Hello,

We build waterski slalom courses to order, one lake at a time. More owners now refuse anchors and sunken lines, so we need a marker buoy that holds its own place by satellite positioning and its own propulsion. We expect to build 50 a year.

Skiers will hit it. What stands above the water must be soft, give way and stand up again. The marker should be 210 to 260 mm across, with its top at least 200 mm above still water. Boat wakes should hardly lift it.

It needs 28 N of thrust, must hold against a drift of 0.5 m/s, and must run 4.7 hours on a charge at a tenth of full thrust on average. Our chargers give 14.6 V at 3 A. Swimmers must not be able to touch a bare propeller, and anyone in the water must be able to stop the drives with one hand.

Some of our lakes are only 1 m deep. For the van, keep each buoy within 1.25 m long, 420 mm wide and 10 kg. Crews grab either end, so each end must take a 180 N pull, and the buoy must survive hanging upside down in the shed. Underwater parts that stick out must take a 100 N knock. The hull stays in fresh water all season and must hold 0.3 bar; we want to check it for leaks without opening it. Everything above the water should be IP67 and stand sunlight. RoHS applies, so no lead.

Batteries, electronics and drives must be replaceable on the dock with hand tools.

Our workshop has saws, lathes, mills, routers, a laser, printers, sheet-metal and welding benches. Moulders, foundries, platers, board assemblers and marine and plumbing wholesalers are all within reach.

Regards,
Course equipment

---

**A float that ignores wakes**

Two demands pull against each other: the buoy must carry batteries and drives, yet wakes should hardly lift it. What lifts a float is its area at the waterline. A disc 400 mm across, near the width limit, gains 1.2 N for each millimetre that the water rises. An upright 4-inch pipe, 114.3 mm outside, gains 0.10 N. The pipe also keeps most of the hard mass under water. I choose a spar.

The pipe size follows from the limits. About 9 kg must float. A 3-inch pipe, 88.9 mm outside, has 6,200 mm² of section and would need almost 1.4 m of draft, which the lakes and the van rule out. A 6-inch pipe more than doubles the response to wakes. The 4-inch pipe displaces 8.5 L at 830 mm of draft. Bottom cap, skirt, struts, thrusters and grilles add about 0.7 L, which makes 9.2 L.

The hull is schedule 40 PVC pipe, 834 mm long, in a stock slip cap. At 0.3 bar its hoop stress is 0.03 × 51 / 6 = 0.26 MPa, so pressure doesn't set the wall. The pipe is sawn and its holes, bevels and notches are routed. A mould for a special hull makes no sense at 50 a year.

Weight goes to the foot. Lead is barred, so I pot 2.14 kg of steel shot in epoxy. It takes more height than lead would and costs some stability. A 0.25 kg trim bag lies in a well in its top; 10 g shifts the draft by 1 mm. The two battery packs stand directly above. I estimate a metacentric height of 92 mm.

**Holding station**

The wetted hull presents about 0.095 m². At 0.5 m/s and a drag coefficient of 1.1 that is 13 N, before the ducts' own drag. One thruster with a rudder can't turn on the spot, since the rudder works only while the propeller also drives the buoy along. Two thrusters of 14 N, 300 mm apart, give 28 N ahead, or up to 4.2 N m of turning when opposed. They sit 416 mm above the hull's bottom, at half draft, so thrust and drag line up and the spar isn't heeled.

Each is a bought, flooded, ducted unit with direct drive: no gears and no shaft seal. At 4,500 rpm and 0.13 N m the shaft delivers 61 W. The ideal power for 14 N through a 60 mm disc is 22 W, so the thrust is plausible, but it needs a bollard test.

In an open duct, fingers could reach the blades some 16 mm inside the aft end. A printed ASA grille, 8 mm deep, therefore closes each end, and four cable ties draw each pair onto its duct. Behind a 6 mm slot, ISO 13857 asks for 20 mm to keep off the fingers of children from three years up. The blades lie 23 mm behind the grille's outer face; only the smooth spinner is nearer. The slots leave about 69% of the bore open. That costs thrust, and the bollard test must show how much.

A single tube right across the hull would be the simplest strut, but it would bar the packs from the foot. I use two stubs of 1-inch pipe whose tips stop 72 mm apart; the packs are 64 mm wide and pass with 4 mm on each side. A 100 N knock on the duct's outer edge bends the stub at the hull by 100 × 127 = 12,700 N mm, or 5.8 MPa on 2,186 mm³, which PVC bears easily. The turned PVC strut cap is coped to the hull, so its fit sets the stub's depth and aims the thruster. Its keyway takes the thruster's lug and two screws.

The motor leads pass through 12 mm of epoxy in cap and stub. The splices there are bare and filled with solder, so the resin seals on metal rather than on a silicone jacket.

**Power and stopping**

A 14.6 V charger suits four lithium iron phosphate cells. Two 12.8 V, 6 Ah packs hold 154 Wh. A tenth of 180 W plus about 3 W for electronics is 21 W, so 4.7 hours takes 99 Wh, or 64% of the charge. The packs give 12 A each, against a peak of 21 A for both motors. Each has a 15 A fuse, and each speed controller a 10 A fuse.

The switch is a rubber cap with a shorting link, pushed onto the charge socket in the masthead. One pull on its cord opens the link, and MOSFETs on the carrier board cut the drives. Motor current therefore never climbs to the masthead.

**Getting things in and out of a pipe**

The packs, their foam pad and the trim bag hang in one cord sling, whose tail ends in a loop at the rim. The electronics ride on a lift-out sled: a 6 mm HDPE plate on edge, with seven cheeks bolted to each face. The 90 mm saddle this makes bridges the 72 mm gap and rests 9 mm on each stub. I could mill it from a block, but routed sheet gives the same shape with one material and one machine. The two inner cheeks run down to 3 mm above the battery stack. Two posts reach to 1 mm below the hatch's backing disc. When the buoy hangs upside down, neither stack nor sled can travel far.

Three routed PVC ribs in the bore let the sled in one way only, which keeps the compass true to the bow. Two of them also cover the motor leads. The compass lies some 380 mm above the motors.

The hatch is a stock rubber pipe cap with a band clamp. It pushes on without turning, so no lead is twisted. A tyre valve in it admits air for the leak check. Any tyre pump can go far past 0.3 bar and blow the hatch off, so the hatch also needs a relief valve that passes more air than the tyre valve admits. Its setting must come from a burst test with water, and it is one more hole to seal.

**A head that gives way**

A rigid mast would pass a skier's blow straight into 9 kg of hull. I put 35 mm of free rubber hose, 19 mm outside, between hatch and pod. With a modulus of about 5 MPa it resists a 20 degree bend with 0.26 N m, and it is some 2.5 times as stiff as the 0.45 kg head needs to stand up. The foam's lower edge squashes on the hatch as it tilts and adds to this.

A hose on barbs shouldn't carry a lift. A 2 kN aramid cord runs inside it from a cleat in the pod to a resin plug in the hatch fitting. If the head is ever torn off, that plug closes the hull, except for seepage inside the torn leads. The 180 N then reaches the rubber cap, whose 0.3 bar rating already means 308 N over the pipe's section.

Eight foam tubes, 65 × 180 mm, form the marker, 235 mm across. They are laced together and glued through foam saddles to the pod. The pod is printed in ASA, which stands sunlight, and painted with epoxy to close the layer lines; 50 a year don't repay a mould. The antenna has a 15 N magnet, which a skier would overcome. Two strips of foam tape hold 2 × 12 × 50 × 0.6 = 720 N. The price is that opening the pod means cutting the tape and fitting new.

**Building it**

Cap, eye bolt and skirt come first, then pipe and ballast. The thrusters get their grilles and are wired, potted and epoxied into the hull, and the ribs are cemented in, two of them over the leads. The battery stack goes down between the stubs, then the sled. The hatch, complete with masthead, closes the hull. On the dock, stack and sled lift out by their loops. A new thruster is screwed on outside and spliced to a spare loop of lead, which is slower work.

**Check against the request**

- Length 1,104 mm of 1,250, width 369 mm of 420: met. Mass 9.0 kg, 9.2 kg with cables: to be weighed again, since all the parts under the open points below must share the 0.8 kg left. Afloat, the marker's top has 24 mm to sink, or 0.25 kg, before the trim bag must shrink.
- Depth: 880 mm with the eye, met in 1 m of still water; only 120 mm is left for the trough of a wake. If the wake test uses that up, the eye must be shorter.
- Marker 235 mm across (210 to 260), top 224 mm above water (at least 200): met as drawn.
- Thrust 28 N: not shown before the bollard test with grilles; if it falls short, a stronger thruster must be chosen. Drift of 0.5 m/s: met on paper, since hull, ducts and struts drag with some 15 N, about half of 28 N.
- 4.7 hours: met by the energy sum, 99 of 154 Wh, to be tested. Charger: met, with 3.65 V a cell at most and 3 A through a 5 A socket.
- Guarded propellers: met on paper if no slot prints wider than 6 mm, which the drawing must demand. The ducts shield the blades from the side, and the grilles keep them 23 mm from the outside, where 6 mm slots ask for 20 mm. The grilles' loss of thrust is to be measured in the bollard test.
- One-handed stop: the pull cap provides it; the pull is to be tested.
- 180 N pull: met at the foot for a straight pull, where the thread of the 1/4-inch eye bolt sees about 9 MPa; a slanted pull bends it. At the head the cord has 11 times the strength before its knot. The whole path at the head is to be tested.
- 100 N knock: met in the stub; its joint to the hull, the thruster's lug and screws, the grilles and the skirt are to be tested. Missed at the eye: 100 × 37 / 10.7 = 346 MPa in the thread is beyond the yield of annealed 316, so the eye bolt must be thicker.
- 0.3 bar: to be tested; the stock cap's rating doesn't cover its two punched holes, a third for the relief valve or the hull's potted joints. Leak check without opening: possible through the tyre valve once the relief valve is in. IP67, and the foam, epoxy paint and ABS lid in sunlight: to be tested.
- Soft above the water: missed at the bottom, where pipe rim and steel clamp stand under the foam. A soft sleeve of open-pored foam must cover both and reach below the waterline; water runs through it, so wakes gain little area to lift. Its thickness has to be worked out. Missed at the top too: the bare antenna lies 13 mm below the foam's upper end and needs a foam lid. Giving way and standing up again: to be tested.
- Wakes: to be tested. Without the foam sleeve, the spar bobs with a period of at least 2π√(9.2 / 101) = 1.9 s, which a boat's wake may match. If the test shows that it does, a wider skirt must slow and damp the bobbing; its width has to be worked out, and it will catch more knocks.
- Hanging upside down: met on paper; stack and sled put 26 N on the hatch, against the 308 N above.
- No lead: met in the ballast; bought electronics, solder and brass need their suppliers' declarations.
- Dock service: met for the battery stack, the sled and the hatch with its masthead, each unplugged and swapped whole. Changing the pod's controller board alone takes soldering. Not yet shown for a thruster: it needs a new watertight splice, whose type must be chosen for hand tools and tested.

Some weak spots stay open. The pipe's rim is only 36 mm above still water, so the hatch's seal is often awash, and there is no leak sensor; one must be added. Wind of 10 m/s puts about 2.8 N on the marker and heels the spar some 11 degrees; the compass has no tilt correction, so heading errs then, until a tilt sensor is fitted. The socket needs its blank cap whenever the buoy is off; its maker must confirm that it stays tight bare after an emergency stop. Weed can clog the grilles and take thrust, so crews must keep them clear; you have yet to tell us whether they can.

Open points, not yet in the model that follows:

- Foam sleeve and lid, relief valve, thicker eye bolt, leak and tilt sensors: these hold up its release.
- Wider skirt: the wake test decides on it, also before release.

design.py (build123d, millimetres) builds the pieces and their assembly, and ends with product, the parts list, where each made piece names the folder of its shop programs. Part 1 of 3:

FILE: design.py
"""Spar: a slalom marker buoy that holds its place with two thrusters.

Three modules: the ballasted hull, the lift-out electronics sled, and the hatch with its masthead.
Names that end in _H are heights above the hull's outside bottom. The struts lie along X and the bow is +Y.
"""
from math import atan, cos, degrees, pi, radians, sin, tan

from build123d import *


KEEL = 50  # the lifting eye hangs this far below the hull
THRUST_N, KNOCK_N, LIFT_N, HATCH_BAR = 14, 100, 180, 0.3  # each thruster; a knock on its duct; twice the buoy's weight; the hatch's rating
LEAD_IN = 0.5
UP = (Align.CENTER, Align.CENTER, Align.MIN)
DOWN = (Align.CENTER, Align.CENTER, Align.MAX)

# Hull: 4-inch schedule 40 pipe in a stock slip cap
PIPE_D, PIPE_BORE, PIPE_L, PIPE_BEVEL = 114.3, 102.3, 834, 2
PIPE_H = 32
RIM_H = PIPE_H + PIPE_L
CEMENT_PLAY = 0.1  # on the diameter of each cemented socket
SOCKET_TAPER = 0.3  # a pipe socket is this much wider at its mouth, as in ASTM D2466, so that pipe at its upper tolerance enters
BOTTOM_D, BOTTOM_SOCKET, BOTTOM_FLOOR = 127, 51, 10
BOTTOM_R, BOWL_R, BOTTOM_CHAMFER = 20, 14, 1
SHEET = 6  # HDPE of skirt and sled
SKIRT_D = 160

# Three ribs in the bore key the sled; two of them house the motor leads, and the third holds up the battery sling
LEAD_RIBS, SLING_RIB = (144, 324), 245  # port, starboard; unevenly spaced, so that the sled enters one way only
RIB_T, RIB_W, RIB_L, RIB_RAMP, RIB_HOOK_W, RIB_HOOK_L, RIB_EYE_D = 6, 6, 202, 3, 3.5, 4, 7
RIB_BACK = PIPE_BORE / 2 - CEMENT_PLAY
RIM_NOTCH_W = RIB_T + 2 * CEMENT_PLAY
LEAD_RIB_FACE, LEAD_RIB_SHEET, LEAD_RIB_RAMP, LEAD_RIB_FOOT_H = 46.4, 8, 2.5, 400  # from the hull's axis, its face clears the corners of packs and saddle
WAY_W, WAY_COVER, WAY_LAND, WAY_FROM_H, WAY_TO_H = 9.6, 1.5, 2.2, 425, 660  # three 16 AWG leads lie side by side in its way, which is 3.25 deep
WAY_ROOT_R, WAY_CHAMFER, HOOK_RELIEF_L, HOOK_RELIEF_Z = 2.5, 1.5, 6, 3.3
KEY_OFFSET = -(WAY_W + RIB_T) / 2  # beside the way, a bar runs on to the rim
RIB_KEYS = [*[(angle, KEY_OFFSET) for angle in LEAD_RIBS], (SLING_RIB, 0)]  # angle, and offset along the wall

# Lifting eye: 1/4-20 UNC x 2-1/2 inch
EYE_THREAD, EYE_PITCH, EYE_SHANK, EYE_BORE, EYE_PLAIN = 6.35, 1.27, 63.5, 12.7, 6
EYE_HOLE, SEALANT_SINK = 6.5, 2
EYE_NUT_AF, EYE_NUT_T, LOCK_NUT_T = 11.1, 5.6, 8
FENDER_D, FENDER_BORE, FENDER_T = 31.8, 7.1, 1.6
EYE_H = EYE_BORE + 2 * EYE_THREAD - KEEL  # where the shank leaves the ring

# Ballast and battery stack
# Steel shot packs to 60%: 5.1 g/cm3 in resin, 4.5 in the trim bag. It lies over 700 below the compass.
BALLAST_TOP_H, WELL_H, WELL_D, WELL_MOUTH_D = 77, 57, 66, 72  # the trim bag lies in a well, so that trimming leaves the stack's height alone
TRIM_D, TRIM_T, TRIM_NECK_D, TRIM_NECK_L = 64, 18, 8, 8
PAD_H, PAD_T, PAD_NOTCH, PAD_HOLE = BALLAST_TOP_H, 10, 17, 16
FOAM_D, FOAM_SLOT, FOAM_NOTCH_D = 104, 36, 14  # the foam is squeezed in the bore; its slots pass the stubs, its notches the sling's rib
FOAM_RELIEF_X = 28  # beyond this it is cut away on one side of each slot, and passes the lead ribs and the motor leads
PACK_X, PACK_Y, PACK_Z, PACK_R = 64, 69, 108, 4
PACK_LEAD_X, PACK_LEAD_Z, PACK_BOOT_W, PACK_BOOT_L = 4.5, 103, 4, 6  # the leads leave upward on a face that passes no stub
SPACER_T = 5
PACK_HS = (PAD_H + PAD_T, PAD_H + PAD_T + PACK_Z + SPACER_T)
COLLAR_T, COLLAR_ZS, COLLAR_WAY_W, COLLAR_WAY_DEPTH = 10, (12, 86), 14, 3.5
FUSE_SIZE, FUSE_X, FUSE_LEAD_Z = (34, 12, 20), 25, 12
STACK_TOP_H = PACK_HS[1] + PACK_Z + SPACER_T
CORD_D = 3  # the sling that draws out packs, pad and trim bag together
TAIL_R, TAIL_LOOP_W, TAIL_LOOP_H, TAIL_KNEE_H, TAIL_END_Y = 43.4, 10, 795, 335, -24  # its tail ends in a finger loop at the rim
WRAP_H, WRAP_L, WRAP_T, WRAP_ANGLE = 636, 10, 0.5, 200  # the battery lead hangs from the tail
SPLICE_D, SPLICE_L, SPLICE_H, SPLICES = 7, 20, 367, ((-24, -27), (-32, -32))  # plus, minus

# Struts: 1-inch schedule 40 pipe in turned caps
THRUST_H, THRUST_X = 416, 150
STUB_D, STUB_BORE, STUB_L, STUB_GAP, STUB_HOLE = 33.4, 26.6, 54, 72, 35
STUB_PILOT, STUB_GROOVE_X = 33.6, 53  # the hole centres the stub; outside this it widens into a groove for epoxy
STUB_NOTCH_W, STUB_NOTCH_L, STUB_NOTCH_ANGLE = 15, 11.5, 210  # the motor leads leave sideways under the saddle, behind the stub's tip
STRUT_CAP_D, STRUT_SOCKET, STRUT_DOME, STRUT_CAP_R = 41.3, 37, 20, 5
POT_D, POT_ROOM, POT_DEPTH = 30, 4, 12  # the resin fills its room in the cap and rises in the stub
STRUT_CAP_L = STRUT_DOME + POT_ROOM + STRUT_SOCKET
DOME_X = STUB_GAP / 2 + STUB_L + POT_ROOM + STRUT_DOME
LEAD_HOLE, LEAD_OFFSET = 7, 10
LEAD_ANGLES, LEAD_BUNCH_R, LEAD_FAN_R, LEAD_FAN_OFFSET = (30, 270, 150), 1.5, 6, 4  # the leads enter close together and fan out in the resin
SOLDER_D, SOLDER_L = 2.4, 6
KEY_DEPTH, KEY_PLAY, KEY_END_PLAY = 16, 0.2, 0.4  # the moulded lug has room to swell in water; the keyway's walls take a hard knock on the duct
CHANNEL_W, CHANNEL_DEPTH = 7.2, 8
LUG_SCREW_HOLE, LUG_SCREW_PILOT, LUG_SCREW_PITCH, LUG_SEAT_D, LUG_SEAT_Y = 2.4, 1.7, 12, 5, -9.5
LUG_SCREWS = [(side * LUG_SCREW_PITCH / 2, LUG_SEAT_Y, KEY_DEPTH / 2) for side in (-1, 1)]
PHASE_D, PHASE_PITCH = 2.2, 2.35  # the thruster's own three leads
POWER_D, POWER_PITCH = 3, 3.2  # 16 AWG silicone wire: their extensions, and the battery harness

# Thruster, along its own Z with the nose at +Z
DUCT_D, DUCT_BORE, DUCT_L = 69, 62, 75
LUG_L, LUG_W = 22, 8
NOSE_D, NOSE_Z, NOSE_SHOULDER_Z = 28, 16, 24
VANE_T, VANE_CHORD, VANE_Z = 5, 15, 24
MOTOR_D, MOTOR_SHAFT, MOTOR_TUBE, MOTOR_BASE_T = 28, 4, 11, 3
STATOR_D, STATOR_L, STATOR_Z, STATOR_SLOTS, AIR_GAP = 22, 14, -3, 12, 0.3
BELL_FROM, BELL_TO, BELL_END, BELL_WALL, MAGNETS = -10, 12, 3, 1.2, 14
BEARING_D, BEARING_W, BEARING_ZS = 9, 4, (-6, 9)  # 684
PROP_PITCH, PROP_HUB_D, PROP_HUB_L, PROP_BLADES, BLADE_EDGE = 48, 18, 15, 4, 0.4
BLADE_ROWS = ((7, 12, 2.6), (13, 17, 2.2), (19, 21, 1.8), (24, 21, 1.5), (27.5, 17, 1.2), (29.5, 10, 1))  # radius, chord, thickness
SPINNER_L, SHAFT_THREAD_L = 10, 6
GRILLE_T, GRILLE_SLOT, GRILLE_SLOT_L, GRILLE_BAR = 8, 6, 20, 2  # the blades lie 23 behind its outer face; a child's finger in a 6 mm slot needs 20
GRILLE_EAR_R, GRILLE_TIE_ANGLES = 5, (60, 120, 240, 300)  # clear of the lug and the motor leads

# Sled: plate on edge along the bow line
SLED_W, SLED_L, SLED_R = 96, 391, 4
SADDLE_NOTCH_D = 35
SLED_H = THRUST_H + STUB_D / 2 - SADDLE_NOTCH_D / 2  # the saddle's notch rests on the stubs
TONGUE_W, TONGUE_L, TONGUE_PLAY, TONGUE_RELIEF = 60, 25, 0.3, 2.6
CHEEK_W, CHEEK_L, CHEEKS_A_FACE, END_BEVEL = 40, 35, 7, 4
LEG_L = 99  # the two inner cheeks reach down to 3 above the battery stack
STUD_D, STUD_L, STUD_HOLE, STUD_Y, STUD_Z = 4, 97, 4.5, 8, 26
NUT_POCKET_D, NUT_POCKET_DEPTH, STUD_WASHER_T = 12, 4.5, 0.8
NUT_SEAT_X = (CHEEKS_A_FACE + 0.5) * SHEET - NUT_POCKET_DEPTH
TOP_COLLAR_D = 100  # passes the narrowest bore that the pipe's standard allows
TOP_COLLAR_H = SLED_H + SLED_L - TONGUE_L
TOP_SCREW_Y, TOP_SCREW_HOLE, TOP_SCREW_PILOT, TOP_SCREW_DEPTH = 40, 3.2, 2.3, 13
TOP_SLOT_W, TOP_SLOT_X = 7, 7.5  # the leads are laid in from the rim
TOP_NOTCH_WS, TOP_NOTCH_FLOOR, TOP_NOTCH_R = (8, 8, 15), 41, 2.5  # one for each rib; the wide one passes the sling's loop too
HOLD_DOWN_D, HOLD_DOWN_GAP, HOLD_DOWNS = 8, 1, ((-9, 43), (9, -43))  # posts up to the backing disc, outside the valve's circle
HOLD_DOWN_L = RIM_H - HOLD_DOWN_GAP - TOP_COLLAR_H - SHEET
LOOP_D, LOOP_CORD, LOOP_HOLE, LOOP_Y, LOOP_H = 44, 4, 6, -20, 798
WINDOW_L, WINDOW_W, WINDOWS = 28, 14, ((-26, 576), (-18, 738))  # cable windows: y, height
BULLET_D, BULLET_L, BULLET_PITCH, BULLET_H = 5.5, 26, 6, 456
ESC_W, ESC_L, ESC_T, ESC_Y, ESC_H = 26, 52, 9, 29, 526
TIE_W, TIE_T, TIE_HOLE, TIE_PITCH = 3.6, 1.2, 4.5, 28
DESICCANT_L, DESICCANT_H = 44, 720
TIES = [(side, -side * ESC_Y, ESC_H + k * TIE_PITCH / 2) for side in (-1, 1) for k in (-1, 1)] + [(1, ESC_Y, DESICCANT_H)]  # face, y, height
XT60_SIZE, XT60_PITCH, XT60_Y, XT60_H = (8, 16, 16), 7.2, -30, 456

# Boards on M3 nylon standoffs
PCB_T, PCB_HOLE = 1.6, 3.2
STANDOFF_M, STANDOFF_L, STANDOFF_AF, STANDOFF_THREAD, STANDOFF_BORE = 3, 10, 5.5, 6, 8
BOARD_X = SHEET / 2 + STANDOFF_L
CARRIER_W, CARRIER_L, CARRIER_R, CARRIER_H = 80, 86, 3, 653
CARRIER_HOLES = [(x, y) for x in (-33, 33) for y in (-22, 22)]
HEADER_X = {"J8": -34, "J4": -20, "J1": 0, "J3": 20, "J9": 34, "J6": -31, "J2": -12, "J7": 9, "J5": 27}  # five on the lower edge, four on the upper
XT30_PITCH, XT30_OVERHANG, HEADER_RISE = 5, 5, 3
XT30_CONTACT, XT60_CONTACT, VH_CONTACT = 5, 12, 9  # a power lead runs through its plug to contacts this far in from the board's edge
RECEIVER_W, RECEIVER_H, SMA_D, SMA_L = 43.5, 653, 6.35, 10
RECEIVER_HOLES = [(x, y) for x in (-19, 19) for y in (-19, 19)]
COMPASS_W, COMPASS_LEAD_X, COMPASS_AT, COMPASS_HOLES = 20, 6.5, (-18, 27), [(-6.5, 0), (6.5, 0)]

# Hatch: a stock rubber cap for 4-inch pipe
HATCH_D, HATCH_BORE, HATCH_L, HATCH_CROWN, HATCH_CHAMFER = 125.3, 113.5, 42, 5, 1
CROWN_SQUEEZE, VALVE_GRIP = 0.8, 1  # the stalk's collar sinks into the crown; the valve stretches its hole
BACKING_D, BACKING_T = 108, 3
DECK_H = RIM_H + BACKING_T + HATCH_CROWN
STALK_HOLE, VALVE_HOLE, VALVE_X = 21.5, 8.5, 32
VALVE_D, VALVE_L, VALVE_FLANGE_D, VALVE_FLANGE_T = 7.2, 22, 14, 2
BAND_W, BAND_T, BAND_SQUEEZE, BAND_H = 12.7, 0.6, 1, 848  # worm-drive clamp
WORM_D, WORM_L, WORM_AF = 8, 18, 7.9  # 5/16-inch hexagon
BOSS_D, BOSS_L, BOSS_CUP_D = 30, 32, 23

# Stalk
STALK_L, FERRULE_D, FERRULE_L = 103, 26, 9
POD_H = DECK_H + STALK_L
PIVOT_H = DECK_H + STALK_L / 2
STALK_BEND = 20
HOSE_D, HOSE_BORE, HOSE_L, HOSE_FREE = 19, 12.7, 90, 35
HOSE_SEAT = FERRULE_L - (STALK_L - HOSE_L) / 2  # each hose end lies this deep in its collar
G_HALF_D, G_HALF_PITCH, G_HALF_DEPTH, G_HALF_L = 20.955, 1.814, 1.162, 21  # ISO 228 G1/2
FOOT_SHANK, FOOT_THREAD_L, FOOT_BORE, THREAD_CHAMFER = HATCH_CROWN + BACKING_T + G_HALF_L, G_HALF_L + 3, 10, 1.3
SPIGOT_D, FUNNEL_D, FUNNEL_L = 21, 16, 2
BARB_D = 13  # the hose is stretched over it
BARB_BORE, BARB_SOCKET, BARB_RIDGE_D, BARB_RIDGE_L, BARB_RIDGES, BARB_LAND, BARB_ROOT = 9.5, 6, 14.6, 6, 4, 0.6, 1.1
BARB_L = BARB_SOCKET + (HOSE_L - HOSE_FREE) / 2
BARB_SEAT = FERRULE_L - HOSE_SEAT - BARB_SOCKET
RESIN_CUP, RESIN_STEM = 4, 25
DAM_T = FOOT_SHANK + BARB_SEAT - RESIN_STEM
TETHER_D, TETHER_AT, TETHER_POTTED, TETHER_Z, KNOT_D = 1.5, (-2.2, 3.1), 25, 4.8, 4.4  # an aramid cord inside the hose takes a pull on the masthead

# Pod
POD_X, POD_Y, POD_Z, POD_WALL = 80, 60, 40, 2.6
LID_T, GASKET_T, GASKET_SQUEEZE, GASKET_PLAY = 3, 2, 0.6, 0.2  # lid on a sponge gasket in a groove
RIM_LAND, GROOVE_W, RIM_W, RIM_T = 1, 2.6, 4.8, 2.4
LID_Z = POD_Z - LID_T
GROOVE_Z = LID_Z - GASKET_T + GASKET_SQUEEZE
LID_SCREWS = [(x, y) for x in (-35, 35) for y in (-25, 25)]
LID_HOLE, LID_SINK, CORNER_R, CORNER_L, INSERT_D, INSERT_DEPTH = 3.4, 6.8, 10.5, 6, 4, 5.8
CONTROLLER_X, CONTROLLER_Y, CONTROLLER_Z, CAN_W, CAN_T = 52, 23.5, 10, 18, 3.2
POSTS, POST_D, POST_PILOT, POST_HOLE = [(-23, -9), (23, -9), (23, 9)], 4.8, 1.7, 2.4
RADIO_SIZE, RADIO_AT = (22, 14, 5), (-25, 15)
CLEAT_SIZE, CLEAT_AT, CLEAT_HOLE = (8, 8, 5), (-4, 15), 2
KNOT_Y = CLEAT_AT[1] + CLEAT_SIZE[1] / 2
SOCKET_Z, SOCKET_D, SOCKET_L, SOCKET_THREAD, SOCKET_TAIL = 20, 15, 20, 13, 9
SOCKET_HOLE, SOCKET_FLAT = 13.2, 5.3  # SP13 panel cut-out with its flat
FLANGE_D, FLANGE_T, SOCKET_GASKET_T, SOCKET_SQUEEZE = 19.5, 1.6, 1.5, 0.3  # SP13 flange and its gasket, sunk flush in the wall
SEAT_D, SEAT_DEPTH, SEAT_PAD_D, SEAT_PAD_T = 20, FLANGE_T + SOCKET_GASKET_T - SOCKET_SQUEEZE, 22, 3
SOCKET_NOSE_D, SOCKET_NOSE, CATCH_Z, CATCH_W, CATCH_DEPTH = 13, 8, 2, 2, 0.5  # the cap snaps into a groove on the nose
CONTACT_R, CONTACT_D, CONTACT_GRIP = 2.5, 1.6, 5
ON_CAP_D, ON_CAP_L, CAP_STRETCH, SOCKET_NUT_AF, SOCKET_NUT_T = 18, 14, 1.2, 16, 3
PULL_CORD_D, PULL_CORD_L = 1.5, 30
COAX_Z, COAX_HOLE, COAX_BOSS_W, COAX_BOSS_L = 31, 5, 9, 4
COAX_SAG_H, MMCX_D, MMCX_L, MMCX_X = 940, 4.5, 22, 6  # the antenna's lead hangs in a loop behind the foam and is plugged inside the pod
PLANE_D, PLANE_T, PLANE_HOLE, PLANE_NOTCH_W, PLANE_NOTCH_X = 100, 0.91, 7.2, 6, 47
ANTENNA_SIZE = (82, 60, 22.5)
TAPE_W, TAPE_L, TAPE_T, TAPE_X = 12, 50, 0.6, 20  # two strips under the antenna keep it on when a skier hits the marker
TAPE_H = POD_H + POD_Z + PLANE_T
ANTENNA_H = TAPE_H + TAPE_T

# Marker
TUBE_D, TUBE_L, TUBES, RING_D, PASSAGE_D = 65, 180, 8, 170, 30
TUBE_ANGLES = [(k + 0.5) * 360 / TUBES for k in range(TUBES)]
TUBE_OFFSET = RING_D / 2 * sin(pi / TUBES)  # a tube's centre from the gap beside it
TUBE_REACH = RING_D / 2 * cos(pi / TUBES)
MARKER_SADDLE_R, MARKER_SADDLE_T, MARKER_SQUEEZE = 66, 20, 0.5
LACE_D, LACE_HOLE, LACE_ZS, LACE_KNOT_D, LACE_KNOT_OUT = 4, 6, (50, 158), 8, 18  # two cords, threaded through all the tubes, close the ring

# The four masthead leads and their plugs
PLUG_SIZE, PLUG_XS, PLUG_Y, PLUG_H = (15, 10, 14), (-37.5, -20.5, 20.5, 37.5), 10.5, 810
CHARGE_KEY, LINK_KEY, SIGNAL_KEY, COAX_KEY = (10, 5.2), (8, 6.4), (12.4, 4.4), (7.4, 7.4)  # the longer a nose, the narrower: none enters another's socket
NOSE_L, KEY_CORNER = 8, 1.5
PLUG_SOCKET_L, PLUG_GRIP = PLUG_H - TOP_COLLAR_H - SHEET, 0.04
MULTICORE_D, COAX_D, LINK_D = 4, 2.8, 2
STALK_WAYS = {"charge": (-2.1, 0, MULTICORE_D), "controller": (2.1, 0, MULTICORE_D), "coax": (0, -2.9, COAX_D), "link": (0, 2.9, LINK_D)}  # x, y, diameter
WALL_LEAD_R, STUB_LEAD_H = (PIPE_BORE - POWER_D) / 2 - CEMENT_PLAY, 409  # the motor leads leave each stub's notch and climb the bore behind a rib
BIGHT_ANGLE, BIGHT_H, CREST_H, SAG_W, SAG_H = 31, 690, 660, 20, 446  # the service loops of the motor and battery leads hang clear above the stubs
BEND_RATIO = 3.1  # a cable's bend radius over its diameter
WRAP_PITCH_R = 0.6 * POWER_D  # the sling's tail and both battery leads lie in a triangle
WRAP_R = WRAP_PITCH_R + POWER_D / 2


def rims(part, diameter):
    """The round edges of that diameter, from the lowest to the highest."""
    return part.edges().filter_by(GeomType.CIRCLE).filter_by(lambda e: abs(2 * e.radius - diameter) < 1e-3).sort_by(Axis.Z)


# ---------------------------------------------------------------- hull


def make_hull_pipe():
    with BuildPart() as pipe:
        Cylinder(PIPE_D / 2, PIPE_L, align=UP)
        chamfer(rims(pipe, PIPE_D), PIPE_BEVEL)
        Hole(PIPE_BORE / 2)
        with Locations([Location((side * STUB_GROOVE_X, 0, THRUST_H - PIPE_H), (0, 90 * side, 0)) for side in (-1, 1)]):
            Cylinder(STUB_PILOT / 2, STUB_D, mode=Mode.SUBTRACT)
            Cylinder(STUB_HOLE / 2, STUB_D, align=UP, mode=Mode.SUBTRACT)
        for angle, offset in RIB_KEYS:  # notches in the rim place the ribs; they end above the hatch's seal
            with BuildSketch(Rot(0, 0, angle) * Pos(0, offset, PIPE_L) * Plane.YZ.location):
                SlotCenterToCenter(2 * RIB_HOOK_L, RIM_NOTCH_W, rotation=90)
            extrude(amount=PIPE_D, mode=Mode.SUBTRACT)
    return pipe.part


def make_guide_rib():
    """Hooked in a notch of the rim and cemented down the bore; its back is x = 0 and the rim y = 0."""
    with BuildPart() as rib:
        with BuildSketch() as outline:
            Rectangle(RIB_W, RIB_L, align=Align.MAX)
            chamfer(outline.vertices().group_by(Axis.X)[0], RIB_RAMP)
            Rectangle(RIB_HOOK_W, RIB_HOOK_L, align=(Align.MIN, Align.MAX))
            with Locations((0, -RIB_HOOK_L - RIB_EYE_D / 2)):
                Circle(RIB_EYE_D / 2, mode=Mode.SUBTRACT)  # eye for the sling
        extrude(amount=RIB_T)
    return rib.part


def lead_rib_outline():
    """A bar from the rim down past the stub, and a wing beside it; the middle of the way is x = 0 and the rim y = 0."""
    with BuildSketch() as outline:
        with Locations((KEY_OFFSET, 0)):
            Rectangle(RIB_T, RIM_H - LEAD_RIB_FOOT_H, align=(Align.CENTER, Align.MAX))
        with Locations((-WAY_W / 2, WAY_FROM_H - RIM_H)):
            Rectangle(WAY_W + WAY_LAND, WAY_TO_H - WAY_FROM_H, align=Align.MIN)
        chamfer(outline.vertices().group_by(Axis.X)[-1], WAY_CHAMFER)
        fillet(outline.vertices().group_by(Axis.X)[1].sort_by(Axis.Y)[1:-1], WAY_ROOT_R)
    return outline.sketch


def make_lead_rib():
    """Hooked in a notch of the rim and cemented down the bore, it shuts three motor leads in against the wall. Its face is z = 0."""
    outline = lead_rib_outline()
    with BuildPart() as rib:
        extrude(outline, amount=LEAD_RIB_SHEET)
        with Locations((0, 0, -LEAD_RIB_FACE)):  # its back fits the bore
            Cylinder(RIB_BACK, 2 * PIPE_L, rotation=(90, 0, 0), mode=Mode.INTERSECT)
        with Locations((KEY_OFFSET, 0)):
            Box(RIB_T, RIB_HOOK_L, LEAD_RIB_SHEET, align=(Align.CENTER, Align.MAX, Align.MIN))
        with Locations((KEY_OFFSET, -RIB_HOOK_L, HOOK_RELIEF_Z)):
            Box(2 * RIB_T, HOOK_RELIEF_L, LEAD_RIB_SHEET, align=(Align.CENTER, Align.MAX, Align.MIN), mode=Mode.SUBTRACT)
        with Locations((0, 0, WAY_COVER)):
            Box(WAY_W, 2 * PIPE_L, LEAD_RIB_SHEET, align=UP, mode=Mode.SUBTRACT)
        ends = rib.edges().filter_by(Axis.X).group_by(Axis.Z)[0].sort_by(Axis.Y)
        chamfer([ends[0], ends[-1]], LEAD_RIB_RAMP)
    return rib.part


def make_bottom_cap():
    """Its socket is drawn as it is once cemented; the fitter drills and countersinks it for the eye bolt."""
    socket = PIPE_D + CEMENT_PLAY
    with BuildPart() as cap:
        Cylinder(BOTTOM_D / 2, PIPE_H + BOTTOM_SOCKET, align=UP)
        fillet(rims(cap, BOTTOM_D)[0], BOTTOM_R)
        with Locations((0, 0, PIPE_H + BOTTOM_SOCKET)):
            Cone(socket / 2, (socket + SOCKET_TAPER) / 2, BOTTOM_SOCKET, align=DOWN, mode=Mode.SUBTRACT)
            Hole(PIPE_BORE / 2, PIPE_H + BOTTOM_SOCKET - BOTTOM_FLOOR)
        fillet(rims(cap, PIPE_BORE)[0], BOWL_R)
        chamfer([rims(cap, BOTTOM_D)[-1], rims(cap, socket + SOCKET_TAPER)[-1]], BOTTOM_CHAMFER)
        Hole(EYE_HOLE / 2)
        chamfer(rims(cap, EYE_HOLE), SEALANT_SINK)  # a room for sealant on each side
    return cap.part


def make_skirt():
    with BuildPart() as skirt:
        Cylinder(SKIRT_D / 2, SHEET, align=UP)
        Hole(EYE_HOLE / 2)
    return skirt.part


def make_strut_stub():
    """Its inboard end is z = 0; a key in the cementing jig turns the notch toward the lead rib."""
    with BuildPart() as stub:
        Cylinder(STUB_D / 2, STUB_L, align=UP)
        Hole(STUB_BORE / 2)
        chamfer(stub.edges().filter_by(GeomType.CIRCLE), LEAD_IN)
        with PolarLocations(STUB_D / 2, 1, start_angle=STUB_NOTCH_ANGLE):
            Box(STUB_BORE, STUB_NOTCH_W, STUB_NOTCH_L, align=UP, mode=Mode.SUBTRACT)
    return stub.part


def make_strut_cap():
    """Its mouth is coped to the hull, which sets the stub's depth and aims the thruster. The keyway takes the thruster's lug;
    a new thruster is screwed on from outside and spliced to the spare loop of the leads."""
    socket = STUB_D + CEMENT_PLAY
    with BuildPart() as cap:
        Cylinder(STRUT_CAP_D / 2, STRUT_CAP_L, align=UP)
        fillet(rims(cap, STRUT_CAP_D)[0], STRUT_CAP_R)
        with Locations((0, 0, STRUT_CAP_L)):
            Cone(socket / 2, (socket + SOCKET_TAPER) / 2, STRUT_SOCKET, align=DOWN, mode=Mode.SUBTRACT)
            Hole(POT_D / 2, STRUT_SOCKET + POT_ROOM)
        with Locations((0, 0, DOME_X)):
            Cylinder(PIPE_D / 2, PIPE_D, rotation=(90, 0, 0), mode=Mode.SUBTRACT)
        with BuildSketch():
            with Locations((0, KEY_PLAY / 2)):  # the screws draw the lug to the lower side
                SlotOverall(LUG_L + KEY_END_PLAY, LUG_W + KEY_PLAY)
        extrude(amount=KEY_DEPTH, mode=Mode.SUBTRACT)
        chamfer(cap.faces().sort_by(Axis.Z)[0].inner_wires()[0].edges(), LEAD_IN)
        with BuildSketch():
            with Locations((0, STRUT_CAP_D / 2)):  # channel for the leads
                SlotCenterToCenter(STRUT_CAP_D - 2 * LEAD_OFFSET, CHANNEL_W, rotation=90)
        extrude(amount=CHANNEL_DEPTH, mode=Mode.SUBTRACT)
        with Locations((0, LEAD_OFFSET)):
            Hole(LEAD_HOLE / 2)
        with Locations([Location(seat, (90, 0, 0)) for seat in LUG_SCREWS]):
            Cylinder(LUG_SEAT_D / 2, STRUT_CAP_D / 2, align=UP, mode=Mode.SUBTRACT)
            Cylinder(LUG_SCREW_HOLE / 2, -LUG_SEAT_Y, align=DOWN, mode=Mode.SUBTRACT)
    return cap.part


def make_stub_epoxy():
    """Fills the groove round a stub, under the cap's mouth; Z runs outward from the hull's axis."""
    with BuildPart() as epoxy:
        with Locations((0, 0, STUB_GROOVE_X)):
            Cylinder(STUB_HOLE / 2, STUB_D, align=UP)
        Hole(STUB_D / 2)
        Cylinder(PIPE_D / 2, PIPE_D, rotation=(90, 0, 0), mode=Mode.INTERSECT)
    return epoxy.part


def splice_line(angle):
    """Where a lead enters and leaves the resin, measured from the floor of the potting room."""
    out = Vector(cos(radians(angle)), sin(radians(angle)))
    return Vector(0, LEAD_OFFSET) + out * LEAD_BUNCH_R, Vector(0, LEAD_FAN_OFFSET, POT_DEPTH) + out * LEAD_FAN_R


SOLDER_PLACES = [Plane((low + high) / 2, z_dir=high - low).location for low, high in map(splice_line, LEAD_ANGLES)]


def make_solder_splice():
    with BuildPart() as splice:
        Cylinder(SOLDER_D / 2, SOLDER_L)
    return splice.part


def make_splice_potting():
    """Seals on the three bare splices, whose solder also stops water between the strands; it needs no grip on a jacket."""
    with BuildPart() as resin:
        Cylinder(POT_D / 2, POT_ROOM, align=UP)
        Cylinder(STUB_BORE / 2, POT_DEPTH, align=UP)
        with Locations(SOLDER_PLACES):
            Cylinder(SOLDER_D / 2, SOLDER_L, mode=Mode.SUBTRACT)
            Cylinder(PHASE_D / 2, POT_DEPTH, align=DOWN, mode=Mode.SUBTRACT)
        with Locations(SOLDER_PLACES), Locations((0, 0, SOLDER_L / 2)):
            Cylinder(POWER_D / 2, POT_DEPTH, align=UP, mode=Mode.SUBTRACT)
    return resin.part


def make_lead_sealant():
    """Dams the lead hole while the resin is poured, and takes the bending of the loop outside."""
    with BuildPart() as plug:
        Cylinder(LEAD_HOLE / 2, STRUT_DOME - CHANNEL_DEPTH, align=UP)
        with PolarLocations(LEAD_BUNCH_R, len(LEAD_ANGLES), start_angle=LEAD_ANGLES[0]):
            Hole(PHASE_D / 2)
    return plug.part


def make_sealant_bead():
    with BuildPart() as bead:
        Cone(EYE_HOLE / 2, EYE_HOLE / 2 + SEALANT_SINK, SEALANT_SINK, align=DOWN)
        Hole(EYE_THREAD / 2)
    return bead.part


def make_ballast():
    with BuildPart() as shot:
        Cylinder(PIPE_BORE / 2, BALLAST_TOP_H - BOTTOM_FLOOR, align=UP)
        fillet(rims(shot, PIPE_BORE)[0], BOWL_R)
        Cylinder(FENDER_D / 2, FENDER_T, align=UP, mode=Mode.SUBTRACT)  # it buries washer, lock nut and shank
        with BuildSketch():
            RegularPolygon(EYE_NUT_AF / 2, 6, major_radius=False)
        extrude(amount=FENDER_T + LOCK_NUT_T, mode=Mode.SUBTRACT)
        Cylinder(EYE_THREAD / 2, EYE_H + EYE_SHANK - BOTTOM_FLOOR, align=UP, mode=Mode.SUBTRACT)
        with Locations((0, 0, WELL_H - BOTTOM_FLOOR)):  # left by a waxed plug, which is drawn before the stubs go in
            Cone(WELL_D / 2, WELL_MOUTH_D / 2, BALLAST_TOP_H - WELL_H, align=UP, mode=Mode.SUBTRACT)
    return shot.part


def make_trim_bag():
    with BuildPart() as bag:
        Cylinder(TRIM_D / 2, TRIM_T, align=UP)
        fillet(rims(bag, TRIM_D), 0.3 * TRIM_T)
        Cylinder(TRIM_NECK_D / 2, TRIM_T + TRIM_NECK_L, align=UP)
    return bag.part


def polar(radius, angle, centre=(0, 0)):
    return centre[0] + radius * cos(radians(angle)), centre[1] + radius * sin(radians(angle))


FOAM_NOTCHES = [polar(PIPE_BORE / 2, SLING_RIB + turn) for turn in (0, 180)]


def make_battery_pad():
    with BuildPart() as pad:
        with BuildSketch():
            Circle(FOAM_D / 2)
            with GridLocations(FOAM_D, 0, 2, 1):
                Rectangle(2 * PAD_NOTCH, FOAM_SLOT, mode=Mode.SUBTRACT)
            with Locations(FOAM_NOTCHES):
                Circle(FOAM_NOTCH_D / 2, mode=Mode.SUBTRACT)
            with PolarLocations(FOAM_RELIEF_X, 2):
                Rectangle(FOAM_D, FOAM_D, align=(Align.MIN, Align.MAX), mode=Mode.SUBTRACT)
            Circle(PAD_HOLE / 2, mode=Mode.SUBTRACT)  # the trim bag hangs from the sling through this
        extrude(amount=PAD_T)
    return pad.part


def make_battery_collar():
    """One half of a collar: the two slots that pass the stubs part it from the other."""
    with BuildPart() as collar:
        with BuildSketch():
            Circle(FOAM_D / 2)
            with Locations((0, FOAM_SLOT / 2)):
                Rectangle(FOAM_D, FOAM_D, align=(Align.CENTER, Align.MIN), mode=Mode.INTERSECT)
            RectangleRounded(PACK_X, PACK_Y, PACK_R, mode=Mode.SUBTRACT)
            RectangleRounded(COLLAR_WAY_W, PACK_Y + 2 * COLLAR_WAY_DEPTH, CORD_D / 2, mode=Mode.SUBTRACT)  # holds sling and leads flat on the pack
            with Locations(FOAM_NOTCHES):
                Circle(FOAM_NOTCH_D / 2, mode=Mode.SUBTRACT)
            with PolarLocations(FOAM_RELIEF_X, 2):
                Rectangle(FOAM_D, FOAM_D, align=(Align.MIN, Align.MAX), mode=Mode.SUBTRACT)
        extrude(amount=COLLAR_T)
    return collar.part


def make_battery_spacer():
    with BuildPart() as spacer:
        with BuildSketch():
            RectangleRounded(PACK_X, PACK_Y, PACK_R)
        extrude(amount=SPACER_T)
    return spacer.part


def make_battery_pack():
    with BuildPart() as pack:
        with BuildSketch():
            RectangleRounded(PACK_X, PACK_Y, PACK_R)
        extrude(amount=PACK_Z)
        fillet(pack.edges().filter_by(Plane.XY), 2)
        with Locations([(side * PACK_LEAD_X, PACK_Y / 2, PACK_LEAD_Z) for side in (-1, 1)]):
            Box(PACK_BOOT_W, 2 * COLLAR_WAY_DEPTH, PACK_BOOT_L, align=DOWN)  # the leads come out of these folds of its sleeve
    return pack.part


def make_battery_sling():
    """Tied round the stack, inside the collars; its end passes down through the pad and is tied round the trim bag's neck."""
    y, low, high = (PACK_Y + CORD_D) / 2, -CORD_D / 2, STACK_TOP_H - PACK_HS[0] + CORD_D / 2
    neck, knot = (TRIM_NECK_D + CORD_D) / 2, WELL_H + TRIM_T + TRIM_NECK_L / 2 - PACK_HS[0]
    with BuildPart() as sling:
        with BuildLine(Plane.YZ) as way:
            FilletPolyline((-y, low), (y, low), (y, high), (-y, high), radius=0.6 * CORD_D, close=True)
        with BuildSketch(Plane.XZ):
            with Locations((0, low)):
                Circle(CORD_D / 2)
        sweep(path=way.wire())
        with Locations((0, 0, knot)):
            Cylinder(neck + CORD_D / 2, CORD_D)  # the hitch
            Cylinder(TRIM_NECK_D / 2, CORD_D, mode=Mode.SUBTRACT)
            with Locations((0, neck)):
                Cylinder(0.45 * CORD_D, low - knot, align=UP)
    return sling.part


def make_sling_tail():
    """From its finger loop, tied through a rib's eye, down to a hitch that slides to the middle of the sling when it is pulled."""
    top = Vector(*polar(RIB_BACK - CORD_D / 2 - 0.25, SLING_RIB), RIM_H - RIB_HOOK_L - RIB_EYE_D / 2 - 1)
    foot, across = Vector(*polar(TAIL_R, SLING_RIB), TAIL_LOOP_H), Vector(polar(TAIL_LOOP_W / 2, SLING_RIB + 90))
    knee, end = Vector(foot.X, foot.Y, TAIL_KNEE_H), Vector(0, TAIL_END_Y, STACK_TOP_H + 1.5 * CORD_D)
    with BuildPart() as tail:
        with BuildLine() as loop:
            FilletPolyline(top - across, top + across, foot + across, foot - across, radius=2, close=True)
        with BuildSketch(Plane(top, z_dir=across)):
            Circle(CORD_D / 2)
        sweep(path=loop.wire())
        with BuildLine() as fall:
            FilletPolyline(foot, knee, end, radius=2 * CORD_D)
        with BuildSketch(Plane(foot)):
            Circle(CORD_D / 2)
        sweep(path=fall.wire())
        with Locations(foot):
            Sphere(0.55 * CORD_D)
        with Locations(Location((0, TAIL_END_Y, STACK_TOP_H + CORD_D / 2), (90, 0, 0))):
            Cylinder(1.2 * CORD_D, 2 * CORD_D)  # its hitch
            Cylinder(CORD_D / 2, 4 * CORD_D, mode=Mode.SUBTRACT)
    return tail.part


def make_lead_wrap():
    with BuildPart() as wrap:
        Cylinder(WRAP_R + WRAP_T, WRAP_L)
        Hole(WRAP_R)
    return wrap.part


def make_harness_splice():
    with BuildPart() as splice:
        Cylinder(SPLICE_D / 2, SPLICE_L, align=UP)
        chamfer(rims(splice, SPLICE_D)[-1], 1.5)
    return splice.part


def make_fuse_holder():
    with BuildPart() as holder:
        Box(*FUSE_SIZE, align=UP)
        fillet(holder.edges().filter_by(Axis.Y).group_by(Axis.Z)[-1], 4)
    return holder.part


# ---------------------------------------------------------------- thruster


def make_thruster_duct():
    """Shroud, lug, three vanes and the nose that carries the motor; the leads run in the vane on the lug's side."""
    outer, inner, end = DUCT_D / 2, DUCT_BORE / 2, DUCT_L / 2
    with BuildPart() as duct:
        with BuildSketch(Plane.XZ):
            with BuildLine():
                Polyline((inner, end - 9), (inner, -end), (inner + 1.2, -end))
                TangentArc((outer, 0), (inner + 1.2, -end), tangent=(0, -1))
                Line((outer, 0), (outer, end - 1))
                ThreePointArc((outer, end - 1), (outer - 1, end), (outer - 2, end - 1))
                TangentArc((inner, end - 9), (outer - 2, end - 1), tangent=(0, 1))  # bell mouth
            make_face()
            with BuildLine():
                Polyline((0, end), (0, NOSE_Z), (NOSE_D / 2, NOSE_Z), (NOSE_D / 2, NOSE_SHOULDER_Z))
                TangentArc((0, end), (NOSE_D / 2, NOSE_SHOULDER_Z), tangent=(1, 0))
            make_face()
        revolve(axis=Axis.Z)
        for angle in (60, 180, 300):
            with BuildSketch(Rot(0, 0, angle) * Plane.YZ.offset(NOSE_D / 4).location):
                with Locations((0, VANE_Z)):
                    Ellipse(VANE_T / 2, VANE_CHORD / 2)
            extrude(amount=inner + 1 - NOSE_D / 4)
        lug = THRUST_X - DOME_X + KEY_DEPTH
        with BuildSketch(Plane.YZ.offset(-lug)):
            SlotOverall(LUG_L, LUG_W, rotation=90)
        extrude(amount=lug - inner - 1)
        chamfer(duct.faces().sort_by(Axis.X)[0].edges(), LEAD_IN)
        with Locations([Location((KEY_DEPTH - z - lug, 0, x), (90, 0, 0)) for x, _, z in LUG_SCREWS]):
            Hole(LUG_SCREW_PILOT / 2, LUG_W)
        with BuildSketch(Plane.YZ.offset(-NOSE_D / 4)):
            with Locations((0, VANE_Z)):
                SlotOverall(3 * PHASE_PITCH + 0.4, PHASE_PITCH + 0.3, rotation=90)
        extrude(amount=-outer, mode=Mode.SUBTRACT)
    return duct.part


def make_thruster_stator():
    with BuildPart() as stator:
        with Locations((0, 0, STATOR_Z)):
            Cylinder(STATOR_D / 2, STATOR_L, align=UP)
            with PolarLocations(STATOR_D / 2, STATOR_SLOTS):
                Box(7, 1, STATOR_L, align=UP, mode=Mode.SUBTRACT)
        with Locations((0, 0, NOSE_Z)):
            Cylinder(MOTOR_D / 2, MOTOR_BASE_T, align=DOWN)
            Cylinder(MOTOR_TUBE / 2, NOSE_Z - BEARING_ZS[0], align=DOWN)
            Hole(BEARING_D / 2 - 0.8)
            Hole(BEARING_D / 2, NOSE_Z - BEARING_ZS[1])
        with Locations((0, 0, BEARING_ZS[0])):
            Cylinder(BEARING_D / 2, BEARING_W, align=UP, mode=Mode.SUBTRACT)
    return stator.part


def make_thruster_rotor():
    """Bell with its magnets, and the shaft with its collar and clip."""
    with BuildPart() as rotor:
        with Locations((0, 0, BELL_FROM)):
            Cylinder(MOTOR_D / 2, BELL_TO - BELL_FROM, align=UP)
        chamfer(rims(rotor, MOTOR_D)[0], 2)
        with Locations((0, 0, BELL_TO)):
            Hole(MOTOR_D / 2 - BELL_WALL, BELL_TO - BELL_FROM - BELL_END)
        with Locations((0, 0, STATOR_Z)), PolarLocations(STATOR_D / 2 + AIR_GAP, MAGNETS):
            Box(1.8, 4, STATOR_L, align=(Align.MIN, Align.CENTER, Align.MIN))
        front = BEARING_ZS[1] + BEARING_W
        with Locations((0, 0, front + 2)):
            Cylinder(MOTOR_SHAFT / 2, front + 2 - BELL_FROM + PROP_HUB_L + SHAFT_THREAD_L, align=DOWN)
        with Locations((0, 0, BEARING_ZS[0] - 0.5), (0, 0, front + 0.5)):
            Cylinder(2.8, 1)
        with Locations((0, 0, BELL_FROM)):
            Box(10, 3, 2, align=DOWN)  # the dog that drives the propeller
    return rotor.part


def make_bearing_outer():
    with BuildPart() as ring:
        Cylinder(BEARING_D / 2, BEARING_W, align=UP)
        Hole(2.9)
    return ring.part


def make_bearing_inner():
    with BuildPart() as ring:
        Cylinder(2.8, BEARING_W, align=UP)
        Hole(MOTOR_SHAFT / 2)
    return ring.part


def make_starboard_propeller():
    with BuildPart() as blade:
        for radius, chord, thickness in BLADE_ROWS:
            twist = degrees(atan(PROP_PITCH / (2 * pi * radius)))
            with BuildSketch(Plane.YZ.location * Pos(0, -PROP_HUB_L / 2, radius) * Rot(0, 0, twist)):
                with BuildLine():
                    back = ThreePointArc((-chord / 2, BLADE_EDGE / 2), (0, thickness / 2), (chord / 2, BLADE_EDGE / 2))
                    face = ThreePointArc((chord / 2, -BLADE_EDGE / 2), (0, -thickness / 2), (-chord / 2, -BLADE_EDGE / 2))
                    Line(back @ 1, face @ 0)
                    Line(face @ 1, back @ 0)
                make_face()
        loft()
    with BuildPart() as propeller:
        Cylinder(PROP_HUB_D / 2, PROP_HUB_L, align=DOWN)
        with PolarLocations(0, PROP_BLADES, start_angle=45):
            add(blade.part)
        Hole(MOTOR_SHAFT / 2)
        Box(10, 3, 2, align=DOWN, mode=Mode.SUBTRACT)
    return propeller.part


def make_port_propeller():
    starboard = make_starboard_propeller()
    with BuildPart() as propeller:
        add(starboard)
        mirror(about=Plane.XZ, mode=Mode.REPLACE)
    return propeller.part


def make_spinner_nut():
    with BuildPart() as nut:
        Cone(3, PROP_HUB_D / 2, SPINNER_L, align=DOWN)
        fillet(rims(nut, 6), 3)
        Hole(MOTOR_SHAFT / 2, SHAFT_THREAD_L + 1.5)
    return nut.part


GRILLE_TIE_R = (DUCT_D + TIE_T) / 2  # the ties lie against the duct
GRILLE_TIES = [polar(GRILLE_TIE_R, angle) for angle in GRILLE_TIE_ANGLES]


def make_thruster_grille():
    """Keeps fingers off the blades; its face z = 0 lies on the duct's end."""
    with BuildPart() as grille:
        with BuildSketch():
            Circle(DUCT_D / 2)
            with GridLocations(GRILLE_SLOT + GRILLE_BAR, GRILLE_SLOT_L + GRILLE_BAR, 9, 3):
                Rectangle(GRILLE_SLOT, GRILLE_SLOT_L, mode=Mode.SUBTRACT)
        extrude(amount=GRILLE_T)
        with BuildSketch():  # the rim closes the slots' outer ends
            Circle(DUCT_D / 2)
            with Locations(GRILLE_TIES):
                Circle(GRILLE_EAR_R)
            Circle(DUCT_BORE / 2, mode=Mode.SUBTRACT)
        extrude(amount=GRILLE_T)
        with Locations(GRILLE_TIES):
            Hole(TIE_HOLE / 2)
    return grille.part


def make_grille_tie():
    """Drawn closed through an ear of each grille; x is the distance from the thruster's axis."""
    near, far, end = DUCT_D / 2, GRILLE_TIE_R + GRILLE_EAR_R, DUCT_L / 2 + GRILLE_T
    middle = (near + far + TIE_T) / 2
    with BuildPart() as tie:
        with BuildSketch(Plane.XZ):
            with Locations((middle, 0)):
                RectangleRounded(far - near + TIE_T, 2 * (end + TIE_T), 1 + TIE_T)
                Rectangle(far - near - TIE_T, 2 * end, mode=Mode.SUBTRACT)
        extrude(amount=TIE_W / 2, both=True)
        with Locations((middle, 0, -end - TIE_T)):
            Box(6.4, 6.2, 4.6, align=DOWN)
    return tie.part


# ---------------------------------------------------------------- sled

PLATE_STUDS = [(y, STUD_Z) for y in (-STUD_Y, STUD_Y)]
PLATE_TIE_HOLES = [(y + k * (ESC_W + TIE_T) / 2, h - SLED_H) for _, y, h in TIES for k in (-1, 1)]
PLATE_TAPS = [(x, CARRIER_H - SLED_H + y) for x, y in CARRIER_HOLES] + [(x, RECEIVER_H - SLED_H + y) for x, y in RECEIVER_HOLES]
COMPASS_TAPS = [(COMPASS_AT[0] + x, COMPASS_AT[1] + y) for x, y in COMPASS_HOLES]
COLLAR_SCREWS = [(0, -TOP_SCREW_Y), (0, TOP_SCREW_Y), *HOLD_DOWNS]


def make_sled_plate():
    shoulder = SLED_L - TONGUE_L
    with BuildPart() as plate:
        with BuildSketch() as outline:
            Rectangle(SLED_W, shoulder, align=(Align.CENTER, Align.MIN))
            Rectangle(TONGUE_W, SLED_L, align=(Align.CENTER, Align.MIN))
            corners = outline.vertices().group_by(Axis.Y)
            fillet(corners[0].filter_by(lambda v: abs(v.X) > TONGUE_W / 2) + corners[-1], SLED_R)
            with Locations((0, shoulder + TONGUE_RELIEF)), GridLocations(TONGUE_W, 0, 2, 1):
                Circle(TONGUE_RELIEF, mode=Mode.SUBTRACT)  # lets the collar sit flat on the shoulders
            Circle(SADDLE_NOTCH_D / 2, mode=Mode.SUBTRACT)
            with Locations([(y, h - SLED_H) for y, h in WINDOWS]):
                SlotOverall(WINDOW_L, WINDOW_W, mode=Mode.SUBTRACT)
        extrude(amount=SHEET)
        with Locations(PLATE_STUDS):
            Hole(STUD_HOLE / 2)
        with Locations(PLATE_TIE_HOLES):
            Hole(TIE_HOLE / 2)
        with Locations((LOOP_Y, LOOP_H - SLED_H)):
            Hole(LOOP_HOLE / 2)
        with Locations(PLATE_TAPS):
            Hole(STANDOFF_M / 2)
        with Locations([Location((y, shoulder, SHEET / 2), (-90, 0, 0)) for y in (-TOP_SCREW_Y, TOP_SCREW_Y)]):
            Hole(TOP_SCREW_PILOT / 2, TOP_SCREW_DEPTH)
    return plate.part


def make_saddle_cheek():
    with BuildPart() as cheek:
        with BuildSketch() as outline:
            Rectangle(CHEEK_W, CHEEK_L, align=(Align.CENTER, Align.MIN))
            fillet(outline.vertices().group_by(Axis.Y)[-1], SLED_R)
            Circle(SADDLE_NOTCH_D / 2, mode=Mode.SUBTRACT)
        extrude(amount=SHEET)
        with Locations(PLATE_STUDS):
            Hole(STUD_HOLE / 2)
    return cheek.part


def make_leg_cheek():
    """Stops the battery stack when the buoy hangs by its eye."""
    with BuildPart() as cheek:
        with BuildSketch():
            with Locations((0, (CHEEK_L - LEG_L) / 2)):
                RectangleRounded(CHEEK_W, CHEEK_L + LEG_L, SLED_R)
        extrude(amount=SHEET)
        with Locations(PLATE_STUDS):
            Hole(STUD_HOLE / 2)
    return cheek.part

def make_end_cheek():
    """Its pockets and bevels keep nuts and corners inside the narrowest bore, with all fifteen layers of sheet at their thickest."""
    plain = make_saddle_cheek()
    with BuildPart() as cheek:
        add(plain)
        with Locations([(y, z, SHEET) for y, z in PLATE_STUDS]):
            Hole(NUT_POCKET_D / 2, NUT_POCKET_DEPTH)
        with BuildSketch(Plane.XZ):
            with Locations((0, SHEET)), GridLocations(CHEEK_W, 0, 2, 1):
                RegularPolygon(END_BEVEL, 4)
        extrude(amount=-CHEEK_L, mode=Mode.SUBTRACT)
    return cheek.part


def make_top_collar():
    with BuildPart() as collar:
        with BuildSketch():
            Circle(TOP_COLLAR_D / 2)
            SlotCenterToCenter(TONGUE_W, SHEET + TONGUE_PLAY, rotation=90, mode=Mode.SUBTRACT)
            with Locations((0, PLUG_Y)), GridLocations(TOP_COLLAR_D, 0, 2, 1):
                SlotOverall(TOP_COLLAR_D - 2 * TOP_SLOT_X, TOP_SLOT_W, mode=Mode.SUBTRACT)
            for (angle, offset), width in zip(RIB_KEYS, TOP_NOTCH_WS):
                with PolarLocations(TOP_COLLAR_D / 2, 1, start_angle=angle), Locations((0, offset)):
                    RectangleRounded(TOP_COLLAR_D - 2 * TOP_NOTCH_FLOOR, width, TOP_NOTCH_R, mode=Mode.SUBTRACT)
        extrude(amount=SHEET)
        with Locations(COLLAR_SCREWS):
            Hole(TOP_SCREW_HOLE / 2)
        with Locations(COMPASS_TAPS):
            Hole(STANDOFF_M / 2)
    return collar.part


def make_hold_down_post():
    """Keeps the saddle on the stubs once the hatch is on; the hatch won't go on over a sled that isn't seated."""
    with BuildPart() as post:
        Cylinder(HOLD_DOWN_D / 2, HOLD_DOWN_L, align=UP)
        Cylinder(TOP_SCREW_PILOT / 2, TOP_SCREW_DEPTH, align=UP, mode=Mode.SUBTRACT)
    return post.part


def make_lifting_loop():
    with BuildPart() as loop:
        Torus(LOOP_D / 2, LOOP_CORD / 2)
    return loop.part


def make_carrier_board():
    with BuildPart() as board:
        with BuildSketch():
            RectangleRounded(CARRIER_W, CARRIER_L, CARRIER_R)
        extrude(amount=PCB_T)
        with Locations(CARRIER_HOLES):
            Hole(PCB_HOLE / 2)
    return board.part


def make_receiver():
    with BuildPart() as board:
        with BuildSketch():
            RectangleRounded(RECEIVER_W, RECEIVER_W, 2)
        extrude(amount=PCB_T)
        with Locations(RECEIVER_HOLES):
            Hole(PCB_HOLE / 2)
        with Locations((0, 0, PCB_T)):
            Box(17, 22, 2.4, align=UP)  # the receiver's can
            with Locations((0, RECEIVER_W / 2 - 3), (-11, RECEIVER_W / 2 - 3)):
                Box(7, 6, 2 * HEADER_RISE + 1, align=UP)  # SMA jack and bus socket
        with Locations(Location((0, RECEIVER_W / 2, PCB_T + HEADER_RISE + 0.5), (-90, 0, 0))):
            Cylinder(SMA_D / 2, SMA_L, align=UP)
    return board.part


def make_compass():
    with BuildPart() as board:
        with BuildSketch():
            RectangleRounded(COMPASS_W, COMPASS_W, 2)
        extrude(amount=PCB_T)
        with Locations(COMPASS_HOLES):
            Hole(PCB_HOLE / 2)
        with Locations((0, 0, PCB_T)):
            Box(3, 3, 1, align=UP)  # the chip faces up
            with Locations((COMPASS_LEAD_X, 2.5 - COMPASS_W / 2)):
                Box(5, 5, 3, align=UP)
    return board.part


def make_speed_controller():
    with BuildPart() as controller:
        Box(ESC_W, ESC_L, ESC_T, align=UP)
        fillet(controller.edges().filter_by(Axis.Y), 2)  # in its shrink sleeve
    return controller.part


def make_desiccant():
    with BuildPart() as sachet:
        Box(ESC_W, DESICCANT_L, ESC_T, align=UP)
        fillet(sachet.edges(), 4)
    return sachet.part


def make_cable_tie():
    """Drawn closed round the plate and what lies on it; the plate's face is z = 0."""
    with BuildPart() as tie:
        with BuildSketch(Plane.XZ):
            with Locations((0, (ESC_T - SHEET) / 2)):
                RectangleRounded(ESC_W + 2 * TIE_T, ESC_T + SHEET + 2 * TIE_T, 1 + TIE_T)
                RectangleRounded(ESC_W, ESC_T + SHEET, 1, mode=Mode.SUBTRACT)
        extrude(amount=TIE_W / 2, both=True)
        with Locations((0, 0, ESC_T)):
            Box(6.4, 6.2, 4.6, align=UP)
    return tie.part


def make_bullet_connector():
    with BuildPart() as pair:
        Cylinder(BULLET_D / 2, BULLET_L, align=UP)
        chamfer(rims(pair, BULLET_D), 1)
    return pair.part


def make_battery_plug():
    with BuildPart() as plug:
        Box(*XT60_SIZE, align=UP)
        chamfer(plug.edges().filter_by(Axis.Z).group_by(Axis.Y)[0], 2)  # the key
    return plug.part


# ---------------------------------------------------------------- hatch and stalk


def make_hatch_cap():
    """The fitter punches its two holes through the backing disc."""
    with BuildPart() as cap:
        Cylinder(HATCH_D / 2, HATCH_L, align=UP)
        Cylinder(HATCH_BORE / 2, HATCH_L - HATCH_CROWN, align=UP, mode=Mode.SUBTRACT)
        chamfer(rims(cap, HATCH_BORE)[0], HATCH_CHAMFER)
        Hole(STALK_HOLE / 2)
        with Locations((VALVE_X, 0)):
            Hole((VALVE_HOLE - VALVE_GRIP) / 2)
    return cap.part


def make_backing_disc():
    with BuildPart() as disc:
        Cylinder(BACKING_D / 2, BACKING_T, align=UP)
        Hole(STALK_HOLE / 2)
        with Locations((VALVE_X, 0)):
            Hole(VALVE_HOLE / 2)
    return disc.part


def make_test_valve():
    with BuildPart() as valve:
        Cylinder(VALVE_FLANGE_D / 2, VALVE_FLANGE_T, align=DOWN)
        Cylinder(VALVE_HOLE / 2 - 0.05, BACKING_T + HATCH_CROWN, align=UP)
        Cylinder(VALVE_D / 2, BACKING_T + HATCH_CROWN + VALVE_L, align=UP)
        chamfer(rims(valve, VALVE_D)[-1], 0.3)
        with Locations((0, 0, -VALVE_FLANGE_T)):
            Cylinder(2, VALVE_L, align=UP, mode=Mode.SUBTRACT)  # open up to the core's seat
    return valve.part


BAND_R = (HATCH_D - BAND_SQUEEZE) / 2
WORM_Y = -(BAND_R + BAND_T + WORM_D / 2 + 0.4)


def make_clamp_band():
    with BuildPart() as band:
        Cylinder(BAND_R + BAND_T, BAND_W)
        with BuildSketch(Plane.YZ):
            with Locations((WORM_Y, 0)):
                Circle(WORM_D / 2 + 1)
            with Locations((-BAND_R - 0.5, 0)):
                Rectangle(3, BAND_W + 1.6)
            with Locations((WORM_Y, 0)):
                Circle(WORM_D / 2, mode=Mode.SUBTRACT)
        extrude(amount=WORM_L / 2, both=True)
        Hole(BAND_R)
    return band.part


def make_clamp_screw():
    with BuildPart() as screw:
        Cylinder(WORM_D / 2, WORM_L)
        with Locations((0, 0, WORM_L / 2)):
            Cylinder(WORM_D / 2 + 0.6, 1, align=UP)
        with BuildSketch(Plane.XY.offset(WORM_L / 2)):
            RegularPolygon(WORM_AF / 2, 6, major_radius=False)
        extrude(amount=7)
        with Locations((0, 0, WORM_L / 2 + 7)):
            Box(2 * WORM_AF, 1.2, 2, align=DOWN, mode=Mode.SUBTRACT)
    return screw.part


def make_stalk_boss():
    """The foot's nut; its lower end is the cup for the resin, which also locks the thread."""
    with BuildPart() as boss:
        Cylinder(BOSS_D / 2, BOSS_L, align=UP)
        Cylinder(BOSS_CUP_D / 2, BOSS_L - G_HALF_L, align=UP, mode=Mode.SUBTRACT)
        Hole(G_HALF_D / 2)
        chamfer([*rims(boss, BOSS_D), rims(boss, BOSS_CUP_D)[0]], LEAD_IN)
    return boss.part


def make_stalk_foot():
    with BuildPart() as foot:
        with Locations((0, 0, -CROWN_SQUEEZE)):
            Cylinder(FERRULE_D / 2, FERRULE_L + CROWN_SQUEEZE, align=UP)
        Cylinder(G_HALF_D / 2, FOOT_SHANK, align=DOWN)
        with Locations((0, 0, FERRULE_L)):
            Hole((HOSE_D + CEMENT_PLAY) / 2, HOSE_SEAT)
            Hole((BARB_D + CEMENT_PLAY) / 2, HOSE_SEAT + BARB_SOCKET)
        Hole(FOOT_BORE / 2)
        chamfer(rims(foot, G_HALF_D)[0], THREAD_CHAMFER)
        chamfer(rims(foot, BARB_D + CEMENT_PLAY)[-1], LEAD_IN)
    return foot.part


def make_stalk_head():
    """Drawn as the foot is, collar up; its spigot is cemented in the pod's floor."""
    with BuildPart() as head:
        Cylinder(FERRULE_D / 2, FERRULE_L, align=UP)
        Cylinder(SPIGOT_D / 2, POD_WALL, align=DOWN)
        with Locations((0, 0, FERRULE_L)):
            Hole((HOSE_D + CEMENT_PLAY) / 2, HOSE_SEAT)
            Hole((BARB_D + CEMENT_PLAY) / 2, HOSE_SEAT + BARB_SOCKET)
        Hole(FOOT_BORE / 2)
        with Locations((0, 0, -POD_WALL)):
            Cone(FUNNEL_D / 2, FOOT_BORE / 2, FUNNEL_L, align=UP, mode=Mode.SUBTRACT)  # the leads fan out here
        chamfer([rims(head, SPIGOT_D)[0], rims(head, BARB_D + CEMENT_PLAY)[-1]], LEAD_IN)
    return head.part


def barb_outline():
    """The barb's outside, from its tip down: radius and height. Each ridge is a ramp, a land and a square flank that bites the hose."""
    points = []
    for k in range(BARB_RIDGES):
        top = BARB_L - k * BARB_RIDGE_L
        flank = top - BARB_RIDGE_L + BARB_ROOT
        points += [(BARB_D / 2 - (0.3 if k == 0 else 0), top), (BARB_RIDGE_D / 2, flank + BARB_LAND), (BARB_RIDGE_D / 2, flank), (BARB_D / 2, flank)]
    return points + [(BARB_D / 2, 0)]
